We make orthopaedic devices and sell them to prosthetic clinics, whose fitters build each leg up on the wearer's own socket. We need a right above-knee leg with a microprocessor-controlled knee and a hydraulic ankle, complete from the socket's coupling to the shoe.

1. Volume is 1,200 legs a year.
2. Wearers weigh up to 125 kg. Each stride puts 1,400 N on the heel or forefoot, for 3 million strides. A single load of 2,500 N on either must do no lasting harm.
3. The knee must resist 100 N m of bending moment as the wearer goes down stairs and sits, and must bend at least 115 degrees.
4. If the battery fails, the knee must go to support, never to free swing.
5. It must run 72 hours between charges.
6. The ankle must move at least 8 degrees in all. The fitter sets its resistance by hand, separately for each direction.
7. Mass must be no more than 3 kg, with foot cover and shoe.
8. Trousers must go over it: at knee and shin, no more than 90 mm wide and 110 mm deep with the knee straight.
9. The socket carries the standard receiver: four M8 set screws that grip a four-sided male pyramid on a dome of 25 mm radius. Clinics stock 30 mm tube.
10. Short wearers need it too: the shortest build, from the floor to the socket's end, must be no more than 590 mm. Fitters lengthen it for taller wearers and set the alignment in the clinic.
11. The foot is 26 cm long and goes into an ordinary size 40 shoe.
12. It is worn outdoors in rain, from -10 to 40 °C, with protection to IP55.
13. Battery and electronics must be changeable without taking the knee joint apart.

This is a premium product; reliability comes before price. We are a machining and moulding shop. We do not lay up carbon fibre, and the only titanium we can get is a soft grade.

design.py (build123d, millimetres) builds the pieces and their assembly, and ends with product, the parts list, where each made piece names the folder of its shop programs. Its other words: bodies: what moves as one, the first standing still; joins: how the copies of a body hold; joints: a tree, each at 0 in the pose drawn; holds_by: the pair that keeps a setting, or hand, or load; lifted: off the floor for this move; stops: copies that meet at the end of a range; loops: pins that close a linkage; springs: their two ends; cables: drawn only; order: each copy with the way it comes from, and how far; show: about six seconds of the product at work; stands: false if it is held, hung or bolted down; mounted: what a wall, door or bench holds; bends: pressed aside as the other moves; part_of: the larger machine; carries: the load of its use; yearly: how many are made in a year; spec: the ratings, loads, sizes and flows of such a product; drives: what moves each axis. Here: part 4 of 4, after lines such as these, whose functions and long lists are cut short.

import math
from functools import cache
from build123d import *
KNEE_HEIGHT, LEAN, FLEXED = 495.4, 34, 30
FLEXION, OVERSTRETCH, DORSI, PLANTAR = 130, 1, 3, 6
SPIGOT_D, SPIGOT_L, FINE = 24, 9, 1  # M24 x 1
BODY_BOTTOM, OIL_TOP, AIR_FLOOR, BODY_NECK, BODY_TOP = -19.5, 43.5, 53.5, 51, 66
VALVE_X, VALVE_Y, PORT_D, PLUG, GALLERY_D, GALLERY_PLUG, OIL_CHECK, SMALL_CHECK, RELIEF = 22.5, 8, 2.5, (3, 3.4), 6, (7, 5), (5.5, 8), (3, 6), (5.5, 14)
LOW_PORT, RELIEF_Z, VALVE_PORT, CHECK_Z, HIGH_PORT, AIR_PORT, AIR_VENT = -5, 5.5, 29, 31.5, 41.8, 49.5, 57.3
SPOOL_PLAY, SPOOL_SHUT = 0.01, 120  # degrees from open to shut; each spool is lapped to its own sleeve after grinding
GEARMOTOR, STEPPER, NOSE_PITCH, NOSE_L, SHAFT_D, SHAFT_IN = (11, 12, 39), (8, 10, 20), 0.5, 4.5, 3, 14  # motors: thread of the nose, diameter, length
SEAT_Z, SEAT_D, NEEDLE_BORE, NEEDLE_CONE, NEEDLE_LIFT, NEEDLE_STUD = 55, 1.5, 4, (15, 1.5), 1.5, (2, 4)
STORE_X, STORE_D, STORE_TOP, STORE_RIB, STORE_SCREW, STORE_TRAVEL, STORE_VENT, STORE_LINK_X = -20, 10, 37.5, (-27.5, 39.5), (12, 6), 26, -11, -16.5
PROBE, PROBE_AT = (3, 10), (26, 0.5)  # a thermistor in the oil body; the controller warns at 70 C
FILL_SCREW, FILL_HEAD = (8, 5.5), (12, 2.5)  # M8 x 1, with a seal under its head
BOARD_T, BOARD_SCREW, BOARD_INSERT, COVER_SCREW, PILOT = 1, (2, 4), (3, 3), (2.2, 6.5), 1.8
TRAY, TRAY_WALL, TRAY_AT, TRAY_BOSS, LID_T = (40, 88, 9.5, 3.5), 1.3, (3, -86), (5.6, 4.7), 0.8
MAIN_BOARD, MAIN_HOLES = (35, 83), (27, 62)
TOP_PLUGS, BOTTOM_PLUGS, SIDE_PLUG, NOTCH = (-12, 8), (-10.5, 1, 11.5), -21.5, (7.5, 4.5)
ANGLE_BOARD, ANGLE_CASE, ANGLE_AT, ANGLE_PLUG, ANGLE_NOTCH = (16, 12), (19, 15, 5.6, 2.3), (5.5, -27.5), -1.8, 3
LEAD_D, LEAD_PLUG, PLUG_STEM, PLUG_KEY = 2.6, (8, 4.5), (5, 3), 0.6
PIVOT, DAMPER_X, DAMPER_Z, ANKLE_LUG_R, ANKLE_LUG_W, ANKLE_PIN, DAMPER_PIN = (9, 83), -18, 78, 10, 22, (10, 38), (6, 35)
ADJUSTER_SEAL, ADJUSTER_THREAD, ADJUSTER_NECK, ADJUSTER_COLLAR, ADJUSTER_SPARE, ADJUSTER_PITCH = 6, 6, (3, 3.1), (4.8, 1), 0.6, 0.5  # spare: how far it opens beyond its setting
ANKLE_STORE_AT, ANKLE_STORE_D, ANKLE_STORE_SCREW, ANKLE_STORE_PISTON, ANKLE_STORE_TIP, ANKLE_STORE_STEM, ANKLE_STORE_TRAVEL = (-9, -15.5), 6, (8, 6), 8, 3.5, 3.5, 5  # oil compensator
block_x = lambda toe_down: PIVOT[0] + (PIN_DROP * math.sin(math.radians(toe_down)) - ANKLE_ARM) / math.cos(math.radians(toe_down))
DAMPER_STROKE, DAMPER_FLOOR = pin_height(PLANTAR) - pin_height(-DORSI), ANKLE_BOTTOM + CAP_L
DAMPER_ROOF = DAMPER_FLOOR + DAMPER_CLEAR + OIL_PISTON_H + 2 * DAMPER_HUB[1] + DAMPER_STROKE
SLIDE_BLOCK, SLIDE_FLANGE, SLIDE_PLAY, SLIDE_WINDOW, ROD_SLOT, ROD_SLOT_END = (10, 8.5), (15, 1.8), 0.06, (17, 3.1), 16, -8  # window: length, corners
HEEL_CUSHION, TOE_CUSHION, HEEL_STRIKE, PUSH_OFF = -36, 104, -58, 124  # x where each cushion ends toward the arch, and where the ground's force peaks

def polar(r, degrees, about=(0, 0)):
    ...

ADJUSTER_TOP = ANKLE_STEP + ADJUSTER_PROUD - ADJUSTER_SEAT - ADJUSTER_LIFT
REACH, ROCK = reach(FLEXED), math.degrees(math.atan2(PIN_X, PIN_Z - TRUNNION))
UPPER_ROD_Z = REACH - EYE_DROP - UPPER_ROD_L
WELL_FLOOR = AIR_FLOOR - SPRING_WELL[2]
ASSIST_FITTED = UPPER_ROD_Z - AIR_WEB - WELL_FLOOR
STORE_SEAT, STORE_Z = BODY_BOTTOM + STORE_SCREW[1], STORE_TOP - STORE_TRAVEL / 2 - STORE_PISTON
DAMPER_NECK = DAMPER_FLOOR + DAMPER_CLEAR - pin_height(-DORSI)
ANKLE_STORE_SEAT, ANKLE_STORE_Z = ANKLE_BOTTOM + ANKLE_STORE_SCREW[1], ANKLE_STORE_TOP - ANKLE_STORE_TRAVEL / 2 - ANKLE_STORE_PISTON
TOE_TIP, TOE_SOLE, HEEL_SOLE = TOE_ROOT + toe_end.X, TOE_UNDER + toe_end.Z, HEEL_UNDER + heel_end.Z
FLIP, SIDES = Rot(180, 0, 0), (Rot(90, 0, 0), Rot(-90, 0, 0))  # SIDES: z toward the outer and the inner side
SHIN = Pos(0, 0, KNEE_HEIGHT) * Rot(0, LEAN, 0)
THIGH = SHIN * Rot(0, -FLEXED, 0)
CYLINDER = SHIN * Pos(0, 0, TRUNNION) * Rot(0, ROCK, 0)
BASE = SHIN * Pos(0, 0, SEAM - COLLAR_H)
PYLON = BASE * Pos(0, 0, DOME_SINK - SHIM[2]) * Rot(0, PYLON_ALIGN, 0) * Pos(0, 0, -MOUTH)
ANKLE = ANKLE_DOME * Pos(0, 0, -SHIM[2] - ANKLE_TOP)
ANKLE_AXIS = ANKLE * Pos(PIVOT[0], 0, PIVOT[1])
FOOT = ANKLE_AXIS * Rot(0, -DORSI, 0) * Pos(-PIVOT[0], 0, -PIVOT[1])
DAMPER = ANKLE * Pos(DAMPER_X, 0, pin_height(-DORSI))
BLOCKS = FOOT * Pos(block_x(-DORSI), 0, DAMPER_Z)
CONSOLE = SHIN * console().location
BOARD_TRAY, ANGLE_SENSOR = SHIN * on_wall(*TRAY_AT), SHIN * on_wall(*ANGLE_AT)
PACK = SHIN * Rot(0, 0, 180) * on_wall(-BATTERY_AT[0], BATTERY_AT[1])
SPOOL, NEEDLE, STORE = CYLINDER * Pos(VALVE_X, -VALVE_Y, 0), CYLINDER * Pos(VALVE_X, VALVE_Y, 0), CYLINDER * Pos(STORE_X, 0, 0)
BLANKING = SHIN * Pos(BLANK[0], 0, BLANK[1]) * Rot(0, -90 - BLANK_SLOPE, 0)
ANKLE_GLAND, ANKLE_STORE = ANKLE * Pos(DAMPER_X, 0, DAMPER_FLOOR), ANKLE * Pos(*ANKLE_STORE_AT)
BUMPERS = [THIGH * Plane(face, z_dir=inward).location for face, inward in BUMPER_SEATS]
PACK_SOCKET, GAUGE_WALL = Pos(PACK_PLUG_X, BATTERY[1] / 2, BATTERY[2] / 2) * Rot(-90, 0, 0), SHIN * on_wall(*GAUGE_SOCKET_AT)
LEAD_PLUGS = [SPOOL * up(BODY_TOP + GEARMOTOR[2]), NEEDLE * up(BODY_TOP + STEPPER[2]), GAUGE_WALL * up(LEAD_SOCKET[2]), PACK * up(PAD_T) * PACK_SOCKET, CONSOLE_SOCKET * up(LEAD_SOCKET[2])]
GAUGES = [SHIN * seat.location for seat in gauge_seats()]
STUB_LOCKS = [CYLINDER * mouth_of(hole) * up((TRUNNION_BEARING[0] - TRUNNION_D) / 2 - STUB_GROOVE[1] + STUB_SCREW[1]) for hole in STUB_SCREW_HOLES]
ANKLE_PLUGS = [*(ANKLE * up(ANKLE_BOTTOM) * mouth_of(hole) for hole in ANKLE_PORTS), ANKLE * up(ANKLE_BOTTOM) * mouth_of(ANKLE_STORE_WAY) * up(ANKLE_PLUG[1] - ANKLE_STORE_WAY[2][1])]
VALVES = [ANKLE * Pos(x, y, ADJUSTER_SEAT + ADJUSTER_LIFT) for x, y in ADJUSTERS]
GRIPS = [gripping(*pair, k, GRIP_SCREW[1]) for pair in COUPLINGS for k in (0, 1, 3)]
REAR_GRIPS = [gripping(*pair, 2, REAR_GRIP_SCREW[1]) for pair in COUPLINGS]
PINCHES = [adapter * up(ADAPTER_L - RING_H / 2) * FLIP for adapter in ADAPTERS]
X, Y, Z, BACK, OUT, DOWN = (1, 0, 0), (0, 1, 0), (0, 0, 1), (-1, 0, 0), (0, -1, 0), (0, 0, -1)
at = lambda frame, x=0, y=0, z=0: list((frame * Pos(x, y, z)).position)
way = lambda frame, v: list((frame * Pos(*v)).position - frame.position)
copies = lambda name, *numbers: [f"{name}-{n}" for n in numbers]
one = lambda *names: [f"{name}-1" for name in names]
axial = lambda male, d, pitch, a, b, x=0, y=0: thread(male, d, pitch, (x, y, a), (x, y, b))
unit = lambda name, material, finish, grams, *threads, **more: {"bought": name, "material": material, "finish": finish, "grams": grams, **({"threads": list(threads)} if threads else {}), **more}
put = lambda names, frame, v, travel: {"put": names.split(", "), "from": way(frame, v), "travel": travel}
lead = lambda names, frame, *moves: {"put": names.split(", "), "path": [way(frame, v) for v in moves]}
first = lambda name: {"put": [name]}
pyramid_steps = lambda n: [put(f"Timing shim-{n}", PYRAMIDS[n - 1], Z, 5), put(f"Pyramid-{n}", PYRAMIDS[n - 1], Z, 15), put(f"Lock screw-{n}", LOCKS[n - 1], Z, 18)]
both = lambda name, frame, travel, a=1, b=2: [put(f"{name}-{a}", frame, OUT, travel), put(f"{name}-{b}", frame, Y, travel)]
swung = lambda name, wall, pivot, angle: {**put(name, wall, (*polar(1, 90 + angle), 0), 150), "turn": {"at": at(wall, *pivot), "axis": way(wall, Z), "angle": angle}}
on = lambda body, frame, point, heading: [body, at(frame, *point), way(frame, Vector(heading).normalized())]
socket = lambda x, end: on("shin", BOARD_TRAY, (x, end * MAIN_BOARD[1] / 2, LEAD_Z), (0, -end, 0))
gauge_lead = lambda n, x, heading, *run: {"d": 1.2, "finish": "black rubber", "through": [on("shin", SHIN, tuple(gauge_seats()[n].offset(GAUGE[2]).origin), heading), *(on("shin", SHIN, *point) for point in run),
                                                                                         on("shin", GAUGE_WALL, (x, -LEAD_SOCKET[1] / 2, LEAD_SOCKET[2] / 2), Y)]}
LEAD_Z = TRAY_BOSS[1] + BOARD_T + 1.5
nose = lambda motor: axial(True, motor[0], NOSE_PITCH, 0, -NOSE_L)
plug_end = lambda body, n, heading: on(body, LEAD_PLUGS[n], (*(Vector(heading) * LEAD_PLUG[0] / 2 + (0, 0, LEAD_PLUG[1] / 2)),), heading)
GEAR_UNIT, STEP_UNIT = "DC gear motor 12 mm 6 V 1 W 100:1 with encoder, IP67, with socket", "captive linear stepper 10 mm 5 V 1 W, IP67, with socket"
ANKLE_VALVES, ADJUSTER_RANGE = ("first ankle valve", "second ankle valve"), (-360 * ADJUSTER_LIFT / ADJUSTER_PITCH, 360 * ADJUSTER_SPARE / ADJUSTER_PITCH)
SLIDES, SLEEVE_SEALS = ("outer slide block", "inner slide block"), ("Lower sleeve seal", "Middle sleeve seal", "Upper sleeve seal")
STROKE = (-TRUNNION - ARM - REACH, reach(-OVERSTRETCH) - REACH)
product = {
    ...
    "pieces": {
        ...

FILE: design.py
        "Timing shim": unit("shim ring 25 x 35, 0.05 to 0.35 thick in steps of 0.01", "stainless steel 304", "stainless steel", 0.7),
        "Ring magnet": unit("ring magnet 32 x 26 x 3, magnetised across", "NdFeB", "nickel", 6.1),
        "Port plug": unit("expander sealing plug 3 x 3.4", "stainless steel 303", "stainless steel", 0.2),
        "Gallery plug": unit("expander sealing plug 7 x 5", "stainless steel 303", "stainless steel", 1.4),
        "Fill screw": unit("screw plug M8 x 1 with captive NBR seal, 400 bar", "stainless steel 316", "stainless steel", 4, axial(True, FILL_SCREW[0], FINE, 0, -FILL_SCREW[1])),
        "Compensator screw": unit("headless socket screw plug M12 x 1 x 6", "stainless steel 304", "stainless steel", 4.3, axial(True, STORE_SCREW[0], FINE, 0, -STORE_SCREW[1])),
        "Oil probe": unit("thermistor probe 3 x 10, 10k B3435, sealed, on its lead", "stainless steel 304", "stainless steel", 0.3),
        "Oil check valve": unit("press-in restrictor check valve 5.5 x 8, 1.2 orifice, 280 bar", "stainless steel 303", "stainless steel", 1),
        "Relief valve": unit("press-in relief valve 5.5 x 14, opens at 210 bar", "stainless steel 303", "stainless steel", 2),
        "Restrictor": unit("press-in restrictor 2.5 x 3, 0.05 orifice, screened", "stainless steel 303", "stainless steel", 0.1),
        "Check valve": unit("press-in check valve 3 x 6, screened, 280 bar", "stainless steel 303", "stainless steel", 0.3),
        "Gearmotor": unit(GEAR_UNIT, "steel", "steel", 22, nose(GEARMOTOR)), "Gearmotor shaft": unit(GEAR_UNIT, "steel", "steel", 0.7),
        "Stepper": unit(STEP_UNIT, "steel", "steel", 8, nose(STEPPER)), "Stepper plunger": unit(STEP_UNIT, "steel", "steel", 0.5, axial(False, NEEDLE_STUD[0], 0.4, 0, NEEDLE_STUD[1] + 1)),
        "Battery": unit("lithium-ion pack 2S 7.4 V 1.8 Ah with protection and 10k B3435 thermistor, potted, IP67, with socket", "lithium-ion cells", "blue plastic", 72),
        "Charging socket": unit("magnetic charging socket 8 mm, 2 pole, 10 V 1 A, sealed", "brass", "gold", 1),
        "Lead plug": unit("keyed right-angle plug 8 mm, 8 way, IP67, moulded on its lead", "PA6", "black plastic", 0.6),
        "Gauge socket": unit("keyed socket 8 x 10, 8 way, IP67, moulded on its leads", "PA6", "black plastic", 0.6),
        "Console socket": unit("keyed board socket 8 x 10, 6 way, IP67, with potted pins", "PA6", "black plastic", 0.6),
        "Strain gauge": unit("foil strain gauge full bridge 5000 ohm", "polyimide", "#c88a2a plastic", 0.1),
        "Sock": unit("glide sock for a prosthetic foot", "fabric", "#f2e8da fabric", 20),
        "Shoe": unit("strap shoe, size 40", "leather", "#f6f6f4 plastic", 220, prop=True),
    },
    "bodies": {
        "thigh": [*one("Knee head", "Bearing spacer", "Ring magnet", "Rod pin"), *copies("Knee bearing", 1, 2), *copies("Knee washer", 1, 2), *copies("Bumper", 1, 2, 3), "Pyramid-3", "Timing shim-3", "Lock screw-3"],
        "shin": [*one("Frame", "Knee cap", "Rear cover", "Base", "Gauge socket", "Knee axle", "Stop pin", "Tray", "Tray lid", "Main board", "Angle case", "Angle board", "Angle lid", "Battery pad", "Battery", "Console board", "Keypad",
                      "Console socket", "Charging socket", "Port cover", "Pylon tube", "Ankle body", "Ankle cap", "Ankle bush", "Ankle rod seal", "Ankle back-up ring", "Ankle wiper", "Ankle compensator spring", "Ankle compensator screw", "Sock"),
                 *(f"{name}-{n}" for name in ("Cover screw", "Pyramid", "Timing shim", "Lock screw", "Axle screw", "Knee insert", "Trunnion bearing", "Tube adapter", "Clamp ring", "Pinch bolt", "Rear set screw",
                                              "Ankle bearing", "Keeper pin") for n in (1, 2)),
                 *copies("Base bolt", 1, 2, 3, 4), *copies("Board screw", *range(1, 7)), *copies("Board insert", *range(1, 7)), *copies("Set screw", *range(1, 7)), *copies("Ankle plug", *range(1, 6)),
                 *copies("Lead plug", 3, 4, 5), *copies("Strain gauge", 1, 2, 3), *copies("Check valve", 2, 3), "Cap seal-2", "Pivot cap-3"],
        "cylinder": [*one("Oil body", "Air barrel", "Barrel seal", "End cap", "Cap seal", "Gallery plug", "Fill screw", "Oil check valve", "Relief valve", "Restrictor", "Check valve", "Assist spring", "Valve sleeve",
                          "Home pin", "Sleeve pin", *SLEEVE_SEALS, "Air rod seal", "Gearmotor", "Stepper", "Oil probe", "Compensator spring", "Compensator screw"),
                     *(f"{name}-{n}" for name in ("Stub shaft", "Stub screw", "Pivot cap", "Lead plug", "Rod seal", "Back-up ring", "Wiper") for n in (1, 2)), *copies("Guide bush", 1, 2, 3), *copies("Port plug", *range(1, 8))],
        "rod": one("Rod eye", "Eye bearing", "Upper rod", "Air piston", "Air piston seal", "Middle rod", "Oil piston", "Piston seal", "Tail rod"),
        "spool": one("Valve spool", "Spool seal", "Gearmotor shaft"),
        "needle": one("Air needle", "Stepper plunger"),
        "compensator": one("Compensator piston", "Compensator seal"),
        "ankle compensator": one("Ankle compensator piston", "Ankle compensator seal"),
        **{name: [f"Ankle valve-{n}", f"Valve seal-{n}"] for n, name in enumerate(ANKLE_VALVES, 1)},
        "foot": one("Carrier", "Ankle pin", "Pin screw", "Toe spring", "Heel spring", "Heel cushion", "Toe cushion", "Foot shell", "Toe filler", "Shoe") + copies("Spring bolt", 1, 2),
        "damper": one("Ankle piston", "Stub seal", "Damper pin") + ["Piston seal-2"],
        **{name: [f"Slide block-{n}"] for n, name in enumerate(SLIDES, 1)},
    },
    "joins": [
        # Press fits; needle cups and wrapped bushes are drawn at their free size, and the ankle's plugs go in with retaining compound
        *([name, "Knee head-1", "press"] for name in (*copies("Knee bearing", 1, 2), *copies("Knee washer", 1, 2), *copies("Bumper", 1, 2, 3), "Rod pin-1")),
        *([name, "Frame-1", "press"] for name in copies("Trunnion bearing", 1, 2)),
        *([name, "Oil body-1", "press"] for name in (*copies("Stub shaft", 1, 2), *copies("Port plug", *range(1, 8)), *one("Gallery plug", "Oil check valve", "Relief valve", "Restrictor", "Check valve", "Sleeve pin"), "Guide bush-2")),
        *([name, seat, "press"] for seat, *names in (("Air barrel-1", "Guide bush-1", "Wiper-1"), ("End cap-1", "Guide bush-3", "Wiper-2"), ("Ankle cap-1", "Ankle bush-1", "Ankle wiper-1"), ("Rod eye-1", "Eye bearing-1")) for name in names),
        *([name, "Ankle body-1", "press"] for name in (*copies("Ankle bearing", 1, 2), *copies("Check valve", 2, 3), *copies("Ankle plug", *range(1, 6)), *copies("Keeper pin", 1, 2))),
        ["Damper pin-1", "Ankle piston-1", "press"], ["Port cover-1", "Rear cover-1", "snap"],
        *([f"Lead plug-{n}", name, "press"] for n, name in enumerate(one("Gearmotor", "Stepper", "Gauge socket", "Battery", "Console socket"), 1)),  # each is held by its own seal
        *([f"Board insert-{n}", "Tray-1" if n < 5 else "Rear cover-1", "press"] for n in range(1, 7)),  # knurled and melted in
        ["Sock-1", "Ankle body-1", "press"],  # held by its elastic cuff
        # Retaining compound, which only takes up play and seals: the loads pass from metal to metal
        *([name, "Frame-1", "glue"] for name in ("Stop pin-1", *copies("Knee insert", 1, 2))), ["Oil probe-1", "Oil body-1", "glue"], ["Home pin-1", "Valve sleeve-1", "glue"],
        ["Ring magnet-1", "Knee head-1", "glue"], *([name, "Frame-1", "glue"] for name in copies("Strain gauge", 1, 2, 3)),
        # Double-sided tape or a dab of silicone, which peel off for service; the rear cover has tape under its wings and screws at its foot.
        *([name, "Frame-1", "glue"] for name in (*one("Knee cap", "Rear cover", "Tray", "Battery pad", "Angle case", "Gauge socket"), "Pivot cap-3")), ["Tray lid-1", "Tray-1", "glue"], ["Battery-1", "Battery pad-1", "glue"],
        *([name, "Angle case-1", "glue"] for name in one("Angle board", "Angle lid")),
        *([f"Pivot cap-{n}", f"Stub shaft-{n}", "glue"] for n in (1, 2)),
        # Threadlocker, which also seals the pistons' holes
        *([name, "Oil body-1", "glue"] for name in (*one("End cap", "Air barrel", "Gearmotor", "Stepper", "Compensator screw"), *copies("Stub screw", 1, 2))), ["Air needle-1", "Stepper plunger-1", "glue"],
        ["Upper rod-1", "Rod eye-1", "glue"], ["Upper rod-1", "Middle rod-1", "glue"], ["Tail rod-1", "Middle rod-1", "glue"],
        *([name, "Ankle body-1", "glue"] for name in one("Ankle cap", "Ankle compensator screw")), *([name, "Base-1", "glue"] for name in copies("Base bolt", 1, 2, 3, 4)),
        *([f"{name}-{n}", seat, "glue"] for name in ("Pyramid", "Lock screw") for n, seat in enumerate(one("Base", "Ankle body", "Knee head"), 1)),
        *([name, "Carrier-1", "glue"] for name in ("Pin screw-1", *copies("Spring bolt", 1, 2))),
        *(pair for n in (1, 2) for pair in ([f"Axle screw-{n}", "Knee axle-1", "glue"], [f"Pinch bolt-{n}", f"Clamp ring-{n}", "glue"])),
        *([name, f"Tube adapter-{n}", "glue"] for n in (1, 2) for name in (*copies("Set screw", 3 * n - 2, 3 * n - 1, 3 * n), f"Rear set screw-{n}")),
        *(pair for n in (1, 2) for pair in ([f"Clamp ring-{n}", f"Tube adapter-{n}", "clamp"], [f"Tube adapter-{n}", "Pylon tube-1", "clamp"])),
        *([name, "Console board-1", "solder"] for name in one("Charging socket", "Console socket")),
        ["Foot shell-1", "Heel spring-1", "snap"], *([f"{end} cushion-1", f"{end} spring-1", "glue"] for end in ("Heel", "Toe")),
    ],
    "joints": [
        {"name": "knee", "type": "hinge", "on": "thigh", "moves": "shin", "at": at(SHIN), "axis": way(SHIN, Y), "range": [-FLEXED - OVERSTRETCH, FLEXION - FLEXED], "holds_by": "load", "lifted": True},
        {"name": "trunnion", "type": "hinge", "on": "shin", "moves": "cylinder", "at": at(CYLINDER), "axis": way(SHIN, Y)},
        {"name": "piston", "type": "slide", "on": "cylinder", "moves": "rod", "at": at(CYLINDER, z=UPPER_ROD_Z), "axis": way(CYLINDER, Z), "range": list(STROKE)},
        {"name": "oil valve", "type": "hinge", "on": "cylinder", "moves": "spool", "at": at(SPOOL, z=HIGH_PORT), "axis": way(SPOOL, Z), "range": [0, SPOOL_SHUT]},
        {"name": "air valve", "type": "slide", "on": "cylinder", "moves": "needle", "at": at(NEEDLE, z=SEAT_Z), "axis": way(NEEDLE, Z), "range": [-NEEDLE_LIFT / 2, NEEDLE_LIFT / 2]},
        {"name": "compensator", "type": "slide", "on": "cylinder", "moves": "compensator", "at": at(STORE, z=STORE_Z), "axis": way(STORE, Z), "range": [-STORE_TRAVEL / 2, STORE_TRAVEL / 2], "holds_by": "load"},
        # The wearer's weight moves the ankle against its oil; only in swing does the seals' friction hold it
        {"name": "ankle", "type": "hinge", "on": "shin", "moves": "foot", "at": at(ANKLE_AXIS), "axis": way(ANKLE, Y), "range": [0, DORSI + PLANTAR], "holds_by": ["Piston seal-2", "Ankle body-1"], "lifted": True},
        {"name": "ankle piston", "type": "slide", "on": "shin", "moves": "damper", "at": at(DAMPER, z=DAMPER_NECK), "axis": way(ANKLE, Z), "range": [0, DAMPER_STROKE]},
        *({"name": name, "type": "slide", "on": "foot", "moves": name, "at": at(BLOCKS * side, z=(ROD_SLOT + SLIDE_BLOCK[1]) / 2), "axis": way(FOOT, X), "range": [0, block_x(PLANTAR) - block_x(-DORSI)]} for name, side in zip(SLIDES, SIDES)),
        {"name": "ankle compensator", "type": "slide", "on": "shin", "moves": "ankle compensator", "at": at(ANKLE_STORE, z=ANKLE_STORE_Z), "axis": way(ANKLE, Z), "range": [-ANKLE_STORE_TRAVEL / 2, ANKLE_STORE_TRAVEL / 2], "holds_by": "load"},
        *({"name": name, "type": "screw", "pitch": ADJUSTER_PITCH, "on": "shin", "moves": name, "at": at(place, z=ADJUSTER_TOP - ADJUSTER_THREAD), "axis": way(ANKLE, Z), "range": list(ADJUSTER_RANGE),
           "holds_by": [f"Valve seal-{n}", "Ankle body-1"]} for n, (name, place) in enumerate(zip(ANKLE_VALVES, VALVES), 1)),  # the ankle is filled through their bores before they and their keeper pins go in
    ],
    "loops": [{"between": ["rod", "thigh"], "at": at(CYLINDER, z=REACH), "axis": way(SHIN, Y)},
              *({"between": [name, "damper"], "at": at(BLOCKS * side, z=(ROD_SLOT + SLIDE_BLOCK[1]) / 2), "axis": way(ANKLE, Y)} for name, side in zip(SLIDES, SIDES))],
    "stops": [*({"joint": "knee", "at": end - FLEXED, "between": ["Knee head-1", "Stop pin-1"]} for end in (-OVERSTRETCH, FLEXION)),
              {"joint": "ankle", "at": 0, "between": ["Carrier-1", "Ankle body-1"]}, {"joint": "ankle", "at": DORSI + PLANTAR, "between": ["Ankle piston-1", "Ankle body-1"]},
              *({"joint": "oil valve", "at": end, "between": ["Valve spool-1", "Home pin-1"]} for end in (0, SPOOL_SHUT)),
              {"joint": "air valve", "at": -NEEDLE_LIFT / 2, "between": ["Air needle-1", "Oil body-1"]}, {"joint": "air valve", "at": NEEDLE_LIFT / 2, "between": ["Air needle-1", "Stepper-1"]},
              {"joint": "compensator", "at": -STORE_TRAVEL / 2, "between": ["Compensator piston-1", "Compensator screw-1"]}, {"joint": "compensator", "at": STORE_TRAVEL / 2, "between": ["Compensator piston-1", "Oil body-1"]},
              *({"joint": "ankle compensator", "at": side * ANKLE_STORE_TRAVEL / 2, "between": ["Ankle compensator piston-1", name]} for side, name in ((-1, "Ankle compensator screw-1"), (1, "Ankle body-1"))),
              *({"joint": name, "at": end, "between": [f"Ankle valve-{n}", other]} for n, name in enumerate(ANKLE_VALVES, 1) for end, other in zip(ADJUSTER_RANGE, ("Ankle body-1", f"Keeper pin-{n}")))],
    "bends": [[name, "Stop pin-1"] for name in copies("Bumper", 1, 2, 3)],
    # The air that flexion compresses returns the shin in swing; the assist spring, 19 to 41 N, finishes the stroke and holds the knee straight.
    "springs": [{"copy": "Assist spring-1", "from": ["cylinder", at(CYLINDER, z=WELL_FLOOR)], "to": ["rod", at(CYLINDER, z=WELL_FLOOR + ASSIST_FITTED)]},
                {"copy": "Compensator spring-1", "from": ["cylinder", at(STORE, z=STORE_SEAT)], "to": ["compensator", at(STORE, z=STORE_Z)]},
                {"copy": "Ankle compensator spring-1", "from": ["shin", at(ANKLE_STORE, z=ANKLE_STORE_SEAT)], "to": ["ankle compensator", at(ANKLE_STORE, z=ANKLE_STORE_Z)]}],
    # The motors set the valves only; the wearer's hip moves the knee. The rod passes its dead centre at 114 degrees of flexion, where the wearer sits or kneels.
    # In extension the oil passes the spool and the check valve's orifice side by side, so shutting the spool damps the end of swing.
    "drives": [{"joint": "oil valve", "by": ["Gearmotor-1", "Gearmotor shaft-1"], "rated": 0.05, "peak": 0.07, "speed": 600},
               {"joint": "air valve", "by": ["Stepper-1", "Stepper plunger-1"], "rated": 3, "peak": 5, "speed": 10}],
    # The pack's own protection guards it against deep discharge and short circuit.
    # Rails: VBAT 7.4 V, 1 A peak, from the pack; 3.3 V, 40 mA, from the main board's regulator; 9.2 V, 0.5 A, from the charging socket to the charger.
    # Gearmotor (limited to 0.3 A) and its encoder: driver U4, socket J3, first cable. Stepper (limited to 0.17 A a phase): driver U5, socket J4, second cable.
    # Strain gauges (potted): amplifiers U6, U8 and U9, socket J5, third cable, then one lead each. Pack and thermistor: socket BT1 and fuse F1, seventh cable.
    # Angle sensor: socket J2, eighth cable, on a bus of its own. Keys, light and charging socket: socket J6, ninth cable. Each of these two boards is fed through 100 ohm.
    # Oil probe: last cable, to two spare ways of the stepper's socket, and so to J4. There is no brake and no stop button: the shut oil valve holds flexion,
    # yielding a few degrees a second under the rated moment. If the pack drops out, C11 and C12 carry VBAT, and the controller shuts the valve in 0.2 s.
    # No two sockets of the main board have the same number of ways: BT1 3, J2 4, J3 6, J4 7, J5 8, J6 9.
    # All leads are plugged to the main board and sealed into the tray on the bench; their other ends are plugged in the knee, before its head goes in.
    "cables": [
        {"d": LEAD_D, "finish": "black rubber", "through": [plug_end("cylinder", 0, Y), on("cylinder", CYLINDER, (VALVE_X + 1, 7, BODY_TOP + GEARMOTOR[2] + LEAD_PLUG[1] / 2), Y), on("cylinder", CYLINDER, (VALVE_X + 4, 17, 97), DOWN),
                                                         on("shin", SHIN, (28.5, 20, -108), DOWN), on("shin", SHIN, (30, 21, -131), DOWN), on("shin", SHIN, (21.5, 23, -140), BACK), socket(BOTTOM_PLUGS[2], -1)]},
        {"d": LEAD_D, "finish": "black rubber", "through": [plug_end("cylinder", 1, (0.6, 0.8, 0)), on("cylinder", CYLINDER, (VALVE_X + 6, 17, 79), DOWN),
                                                         on("shin", SHIN, (22, 18, -112), DOWN), on("shin", SHIN, (20, 18.5, -130), DOWN), on("shin", SHIN, (10.5, 21, -140), (-1, 0.4, 0)), socket(BOTTOM_PLUGS[1], -1)]},
        {"d": 1.8, "finish": "black rubber", "through": [plug_end("shin", 2, (0.8, 0.6, 0)), socket(BOTTOM_PLUGS[0], -1)]},
        gauge_lead(0, 2, (-0.5, 0.4, -0.8), ((28, 8, -176), (-0.5, 0.7, -0.5)), ((16, 20, -186), (-1, 0.4, -0.2)), ((-6, 22, -188), BACK), ((-13, 25, -172), (0, 0.2, 1))),
        gauge_lead(1, -2, (0.6, 0.8, 0), ((-29, 10, -164), (0.4, 1, 0.1)), ((-20, 24, -158), (0.4, 0.6, 0.7))),
        gauge_lead(2, 0, (-0.8, -0.4, 0.4), ((-8, 22.5, -174), (-0.7, 0, 0.7)), ((-15, 26, -160), (0, 0.3, 1))),
        {"d": 2, "finish": "red rubber", "through": [plug_end("shin", 3, BACK), on("shin", SHIN, (28, -21, -31), (1, 1, 0)), on("shin", SHIN, (36.5, 0, -30), Y),
                                                     on("shin", SHIN, (21, 22.5, -30), (-1, 0.1, 0)), on("shin", SHIN, (11, 23.5, -39), DOWN), socket(TOP_PLUGS[1], 1)]},
        {"d": 1.6, "finish": "black rubber", "through": [*(on("shin", ANGLE_SENSOR, (-x / 2, ANGLE_PLUG, TRAY_WALL + BOARD_T + 1.5), BACK) for x in (ANGLE_BOARD[0], ANGLE_CASE[0])),
                                                         on("shin", SHIN, (-9.5, 26, -35.5), (0, -0.3, -1)), socket(TOP_PLUGS[0], 1)]},
        {"d": 1.8, "finish": "black rubber", "through": [plug_end("shin", 4, (-0.8, -0.6, 0)), on("shin", SHIN, (-33, 24, -104), Z), on("shin", SHIN, (-35, 24.5, -94), Z),
                                                         on("shin", SHIN, (-29, 25, -88), X), on("shin", SHIN, (-23, 25, -94), DOWN), on("shin", SHIN, (-23, 24, -100), DOWN),
                                                         on("shin", BOARD_TRAY, (-TRAY[0] / 2, SIDE_PLUG, LEAD_Z), X), on("shin", BOARD_TRAY, (-MAIN_BOARD[0] / 2, SIDE_PLUG, LEAD_Z), X)]},
        {"d": 1.2, "finish": "black rubber", "through": [on("cylinder", CYLINDER, (*PROBE_AT, BODY_TOP), Z), on("cylinder", CYLINDER, (PROBE_AT[0] + 1.5, PROBE_AT[1] + 0.5, 77), Z),
                                                         on("cylinder", NEEDLE, (*polar(STEPPER[1] / 2, -55), BODY_TOP + STEPPER[2] - 3), (*polar(-1, -55), 0.5))]},
    ],
    "order": [
        {"group": "lower rod", "steps": [first("Oil piston-1"), put("Piston seal-1", CYLINDER, Z, 10), put("Tail rod-1", CYLINDER, DOWN, 25), put("Middle rod-1", CYLINDER, Z, 15)]},
        *({"group": f"cap {n}", "steps": [first(cap), *(put(name, frame, Z, 15) for name in gland), put(lip, frame, DOWN, 10), put(f"Cap seal-{n}", frame, Z, 10)]}
          for n, frame, cap, lip, *gland in ((1, CYLINDER, "End cap-1", "Wiper-2", "Back-up ring-2", "Rod seal-2", "Guide bush-3"),
                                             (2, ANKLE, "Ankle cap-1", "Ankle wiper-1", "Ankle back-up ring-1", "Ankle rod seal-1", "Ankle bush-1"))),
        {"group": "air piston", "steps": [first("Air piston-1"), put("Air piston seal-1", CYLINDER, Z, 10)]},
        {"group": "barrel", "steps": [first("Air barrel-1"), *(put(name, CYLINDER, Z, 15) for name in one("Air rod seal", "Guide bush", "Wiper")), put("Barrel seal-1", CYLINDER, DOWN, 15)]},
        # Once pressed in, the eye's bush is sized with a mandrel to 10.03 +0.015, so that it runs free on the m6 rod pin
        {"group": "eye", "steps": [first("Rod eye-1"), put("Eye bearing-1", CYLINDER, OUT, 15)]},
        {"group": "spool", "steps": [first("Valve spool-1"), put("Spool seal-1", CYLINDER, Z, 20)]},
        {"group": "oil valve", "steps": [first("Valve sleeve-1"), put("@spool", CYLINDER, DOWN, 45), put("Home pin-1", CYLINDER, X, 8), *(put(name, CYLINDER, DOWN, 30) for name in one(*SLEEVE_SEALS[::-1]))]},
        {"group": "needle drive", "steps": [{"put": ["Stepper-1", "Stepper plunger-1"]}, put("Air needle-1", CYLINDER, DOWN, 10)]},
        {"group": "compensator", "steps": [first("Compensator piston-1"), put("Compensator seal-1", CYLINDER, Z, 12)]},
        {"group": "cylinder", "steps": [
            first("Oil body-1"), put("Oil check valve-1, Relief valve-1", CYLINDER, DOWN, 65), put("Gallery plug-1", CYLINDER, DOWN, 20), put(", ".join(copies("Port plug", 1, 4, 5, 6)), CYLINDER, X, 10),
            put("Port plug-2, Port plug-3", CYLINDER, Y, 15), put("Check valve-1, Restrictor-1", CYLINDER, BACK, 20), put("Port plug-7", CYLINDER, BACK, 10),
            *(put(name, CYLINDER, DOWN, 80) for name in ("Back-up ring-1", "Rod seal-1", "Guide bush-2")), put("@compensator", CYLINDER, DOWN, 70), put("@lower rod", CYLINDER, DOWN, 115), put("@cap 1", CYLINDER, DOWN, 35),
            put("Assist spring-1", CYLINDER, Z, 45), put("@air piston", CYLINDER, Z, 15), put("Upper rod-1", CYLINDER, Z, 20), put("@barrel", CYLINDER, Z, 95), put("@eye", CYLINDER, Z, 15),
            put("@oil valve", CYLINDER, Z, 95), put("Sleeve pin-1", CYLINDER, OUT, 15), put("Oil probe-1", CYLINDER, Z, 60), put("Gearmotor-1, Gearmotor shaft-1", CYLINDER, Z, 60), put("@needle drive", CYLINDER, Z, 60),
            # The cylinder is filled under vacuum and closed with the compensator on its setting rod; the spring then charges it to 3 bar.
            put("Fill screw-1", CYLINDER, DOWN, 15), put("Compensator spring-1", CYLINDER, DOWN, 55), put("Compensator screw-1", CYLINDER, DOWN, 25)]},

        {"group": "head", "steps": [first("Knee head-1"), put("Bearing spacer-1", THIGH, OUT, 40), *both("Knee bearing", THIGH, 20), put("Ring magnet-1", THIGH, Y, 10), *both("Knee washer", THIGH, 5),
                                    *(put(f"Bumper-{n}", place, DOWN, 10) for n, place in enumerate(BUMPERS, 1)), *pyramid_steps(3)]},
        {"group": "base", "steps": [first("Base-1"), *pyramid_steps(1)]},
        {"group": "tray", "steps": [first("Tray-1"), put(", ".join(copies("Board insert", 1, 2, 3, 4)), BOARD_TRAY, Z, 15), put("Main board-1", BOARD_TRAY, Z, 15), put(", ".join(copies("Board screw", 1, 2, 3, 4)), BOARD_TRAY, Z, 15), put("Tray lid-1", BOARD_TRAY, Z, 10)]},
        {"group": "angle sensor", "steps": [first("Angle case-1"), put("Angle board-1", ANGLE_SENSOR, Z, 10), put("Angle lid-1", ANGLE_SENSOR, Z, 5)]},
        {"group": "pack", "steps": [first("Battery-1"), put("Battery pad-1", PACK, DOWN, 5)]},
        {"group": "console", "steps": [first("Console board-1"), put("Charging socket-1", CONSOLE, Z, 8), put("Console socket-1", CONSOLE, DOWN, 8)]},
        {"group": "rear cover", "steps": [first("Rear cover-1"), put("Board insert-5, Board insert-6", CONSOLE, DOWN, 70), put("Keypad-1", CONSOLE, DOWN, 70), put("@console", CONSOLE, DOWN, 70), put("Board screw-5, Board screw-6", CONSOLE, DOWN, 70), put("Port cover-1", CONSOLE, Z, 8),
                                          put("Lead plug-5", CONSOLE, DOWN, 70)]},
        *({"group": f"valve {n}", "steps": [first(f"Ankle valve-{n}"), put(f"Valve seal-{n}", ANKLE, DOWN, 15)]} for n in (1, 2)),
        {"group": "damper", "steps": [first("Ankle piston-1"), put("Piston seal-2", ANKLE, Z, 25), put("Stub seal-1", ANKLE, Z, 8)]},
        {"group": "ankle compensator", "steps": [first("Ankle compensator piston-1"), put("Ankle compensator seal-1", ANKLE, Z, 10)]},
        {"group": "carrier", "steps": [first("Carrier-1"), *(lead(f"Slide block-{n}", FOOT, (0, side * (SLIDE_BLOCK[1] + 0.5), 0), (-30, 0, 0)) for n, side in ((1, 1), (2, -1)))]},
        {"group": "foot", "steps": [
            first("Ankle body-1"), *both("Ankle bearing", ANKLE, 20), put("Check valve-2, Check valve-3", ANKLE, Z, 45), *(put(f"Ankle plug-{n}", place, Z, 10) for n, place in enumerate(ANKLE_PLUGS, 1)),
            put("@ankle compensator", ANKLE, DOWN, 50), put("Ankle compensator spring-1", ANKLE, DOWN, 45), put("Ankle compensator screw-1", ANKLE, DOWN, 35),
            put("@damper", ANKLE, DOWN, 65), put("@cap 2", ANKLE, DOWN, 45), put("@valve 1", ANKLE, Z, 35), put("@valve 2", ANKLE, Z, 35), put("Keeper pin-1, Keeper pin-2", ANKLE, BACK, 15), *pyramid_steps(2),
            put("@carrier", ANKLE, DOWN, 35), put("Ankle pin-1", ANKLE, OUT, 45), put("Pin screw-1", FOOT, DOWN, 25), put("Damper pin-1", ANKLE, OUT, 40),
            put("Toe spring-1", FOOT, DOWN, 20), put("Heel spring-1", FOOT, DOWN, 20), put("Spring bolt-1, Spring bolt-2", FOOT, DOWN, 35), put("Heel cushion-1, Toe cushion-1", FOOT, DOWN, 10),
            put("Sock-1", ANKLE, Z, 80), put("Toe filler-1", FOOT, X, 30), put("Foot shell-1", FOOT, (1, 0, -0.6), 220), put("Shoe-1", FOOT, (1, 0, -0.6), 220)]},
        first("Frame-1"), *(lead(f"Trunnion bearing-{n}", SHIN, (0, side * 15, 0), (0, 0, 200)) for n, side in ((1, 1), (2, -1))),
        *({"put": [f"Strain gauge-{n}"], "path": [way(place, (0, 0, 6)), way(SHIN, (0, 0, 220))]} for n, place in enumerate(GAUGES, 1)),
        put("@base", BASE, DOWN, 20), put(", ".join(copies("Base bolt", 1, 2, 3, 4)), SHIN, Z, 240), lead("Gauge socket-1", SHIN, (0, -10, 0), (0, 0, 180)),
        lead("@cylinder", SHIN, (0, 0, 80), (-90, 0, 30)), *both("Stub shaft", SHIN, 25), put("Stub screw-1, Stub screw-2", STUB_LOCKS[0], Z, 10),
        swung("@tray", BOARD_TRAY, (-28, -22), 33), swung("@pack", PACK, (26, -29), -30), lead("@angle sensor", SHIN, (0, -2, 0), (-60, 0, 0)),
        *(put(f"Lead plug-{n}", LEAD_PLUGS[n - 1], Z, 75) for n in (2, 1)), lead("Lead plug-4", SHIN, (0, 0, 4), (0, 6, 0), (0, 0, 70)), lead("Lead plug-3", GAUGE_WALL, (0, 0, 3.5), (-9, 2, 3.5), (-7, 34, 0), (-40, 10, 0)),
        put("@head", SHIN, (-0.5, 0, 1), 70), put("Knee insert-2", SHIN, Y, 20), put("Knee axle-1", SHIN, OUT, 75), put("Knee insert-1", SHIN, OUT, 20), *both("Axle screw", SHIN, 20), put("Rod pin-1", SHIN, OUT, 60),
        put("Stop pin-1", SHIN, Y, 75), *both("Pivot cap", SHIN, 8), put("Pivot cap-3", BLANKING, Z, 8),
        put("@rear cover", SHIN, BACK, 80), put("Cover screw-1, Cover screw-2", SHIN, BACK, 15), put("Knee cap-1", SHIN, (1, 0, 0.2), 70),
        {"group": "pylon", "steps": [first("Pylon tube-1"), lead("Clamp ring-1", PYLON, (0, 0, 40)), lead("Clamp ring-2", PYLON, (0, 0, -40)), put("Tube adapter-1", PYLON, Z, 35), put("Tube adapter-2", PYLON, DOWN, 35),
                                     put("Pinch bolt-1", PINCHES[0], OUT, 25), put("Pinch bolt-2", PINCHES[1], OUT, 25)]},
        put("@pylon", PYLON, DOWN, 25), *(put(f"Set screw-{n}", GRIPS[n - 1], Z, 22) for n in (1, 2, 3)), put("Rear set screw-1", REAR_GRIPS[0], Z, 22),
        put("@foot", PYLON, DOWN, 25), *(put(f"Set screw-{n}", GRIPS[n - 1], Z, 22) for n in (4, 5, 6)), put("Rear set screw-2", REAR_GRIPS[1], Z, 22),
    ],
    "show": [{"move": {"knee": 32, "air valve": -0.4}, "seconds": 0.7}, {"move": {"knee": -FLEXED, "air valve": 0.5, "oil valve": 85}, "seconds": 0.9}, {"move": {"knee": -15, "ankle": DORSI + PLANTAR}, "seconds": 0.5},
             {"move": {"knee": -27, "ankle": 0, "oil valve": SPOOL_SHUT}, "seconds": 0.7}, {"move": {"knee": 0, "oil valve": 0, "air valve": 0}, "seconds": 0.5},
             {"move": {"knee": 95, "oil valve": 100, "ankle": 5}, "seconds": 1.6}, {"move": {"knee": 0, "oil valve": 0, "ankle": 0}, "seconds": 1.3}],
    "stands": False, "mounted": ["Pyramid-3"], "part_of": "above-knee prosthesis, on the wearer's socket",
    "carries": [{"on": [name], "newtons": 2500, "way": way(FOOT, Z)} for name in one("Toe spring", "Heel spring")],  # the proof load for a wearer of 125 kg, on the forefoot or on the heel
    # The knee's moment is that of stair descent; the relief valve holds 140 N m at 60 degrees, 100 at 80 and 75 at 90. The springs carry the peak force of a stride.
    "spec": {"grams": 3480, "volts": 7.4, "watts": 0.18, "ip": 55, "run_hours": 72,
             "loads": [{"joint": "knee", "newton_metres": 100}, {"in": "Oil body-1", "bar": 210}, {"in": "Air barrel-1", "bar": 12}, {"in": "Ankle body-1", "bar": 230},
                       {"on": "Toe spring-1", "newtons": 1400, "way": way(FOOT, Z), "at": at(FOOT, PUSH_OFF, 0, TOE_SOLE)}, {"on": "Heel spring-1", "newtons": 1400, "way": way(FOOT, Z), "at": at(FOOT, HEEL_STRIKE, 0, HEEL_SOLE)}],
             "flows": [{"of": "oil", "bar": 210, "in": at(CYLINDER, 8, 0, LOW_PORT + 2), "out": at(CYLINDER, 8, 0, HIGH_PORT - 2), "open": {"oil valve": 0}, "shut": {"oil valve": SPOOL_SHUT}, "bore": 1},
                       {"of": "air", "bar": 12, "in": at(CYLINDER, 13, 0, AIR_FLOOR + 4), "out": at(NEEDLE, 0, 5, AIR_VENT), "open": {"air valve": NEEDLE_LIFT / 2}, "shut": {"air valve": -NEEDLE_LIFT / 2}, "bore": 0.3},
                       *({"of": "oil", "bar": 230, "in": at(ANKLE, DAMPER_X + 9.5, 0, DAMPER_ROOF - 1), "out": at(place, z=-3.2), "open": {name: 0}, "shut": {name: ADJUSTER_RANGE[0]}, "bore": 0.2}
                         for name, place in zip(ANKLE_VALVES, VALVES))]},
}
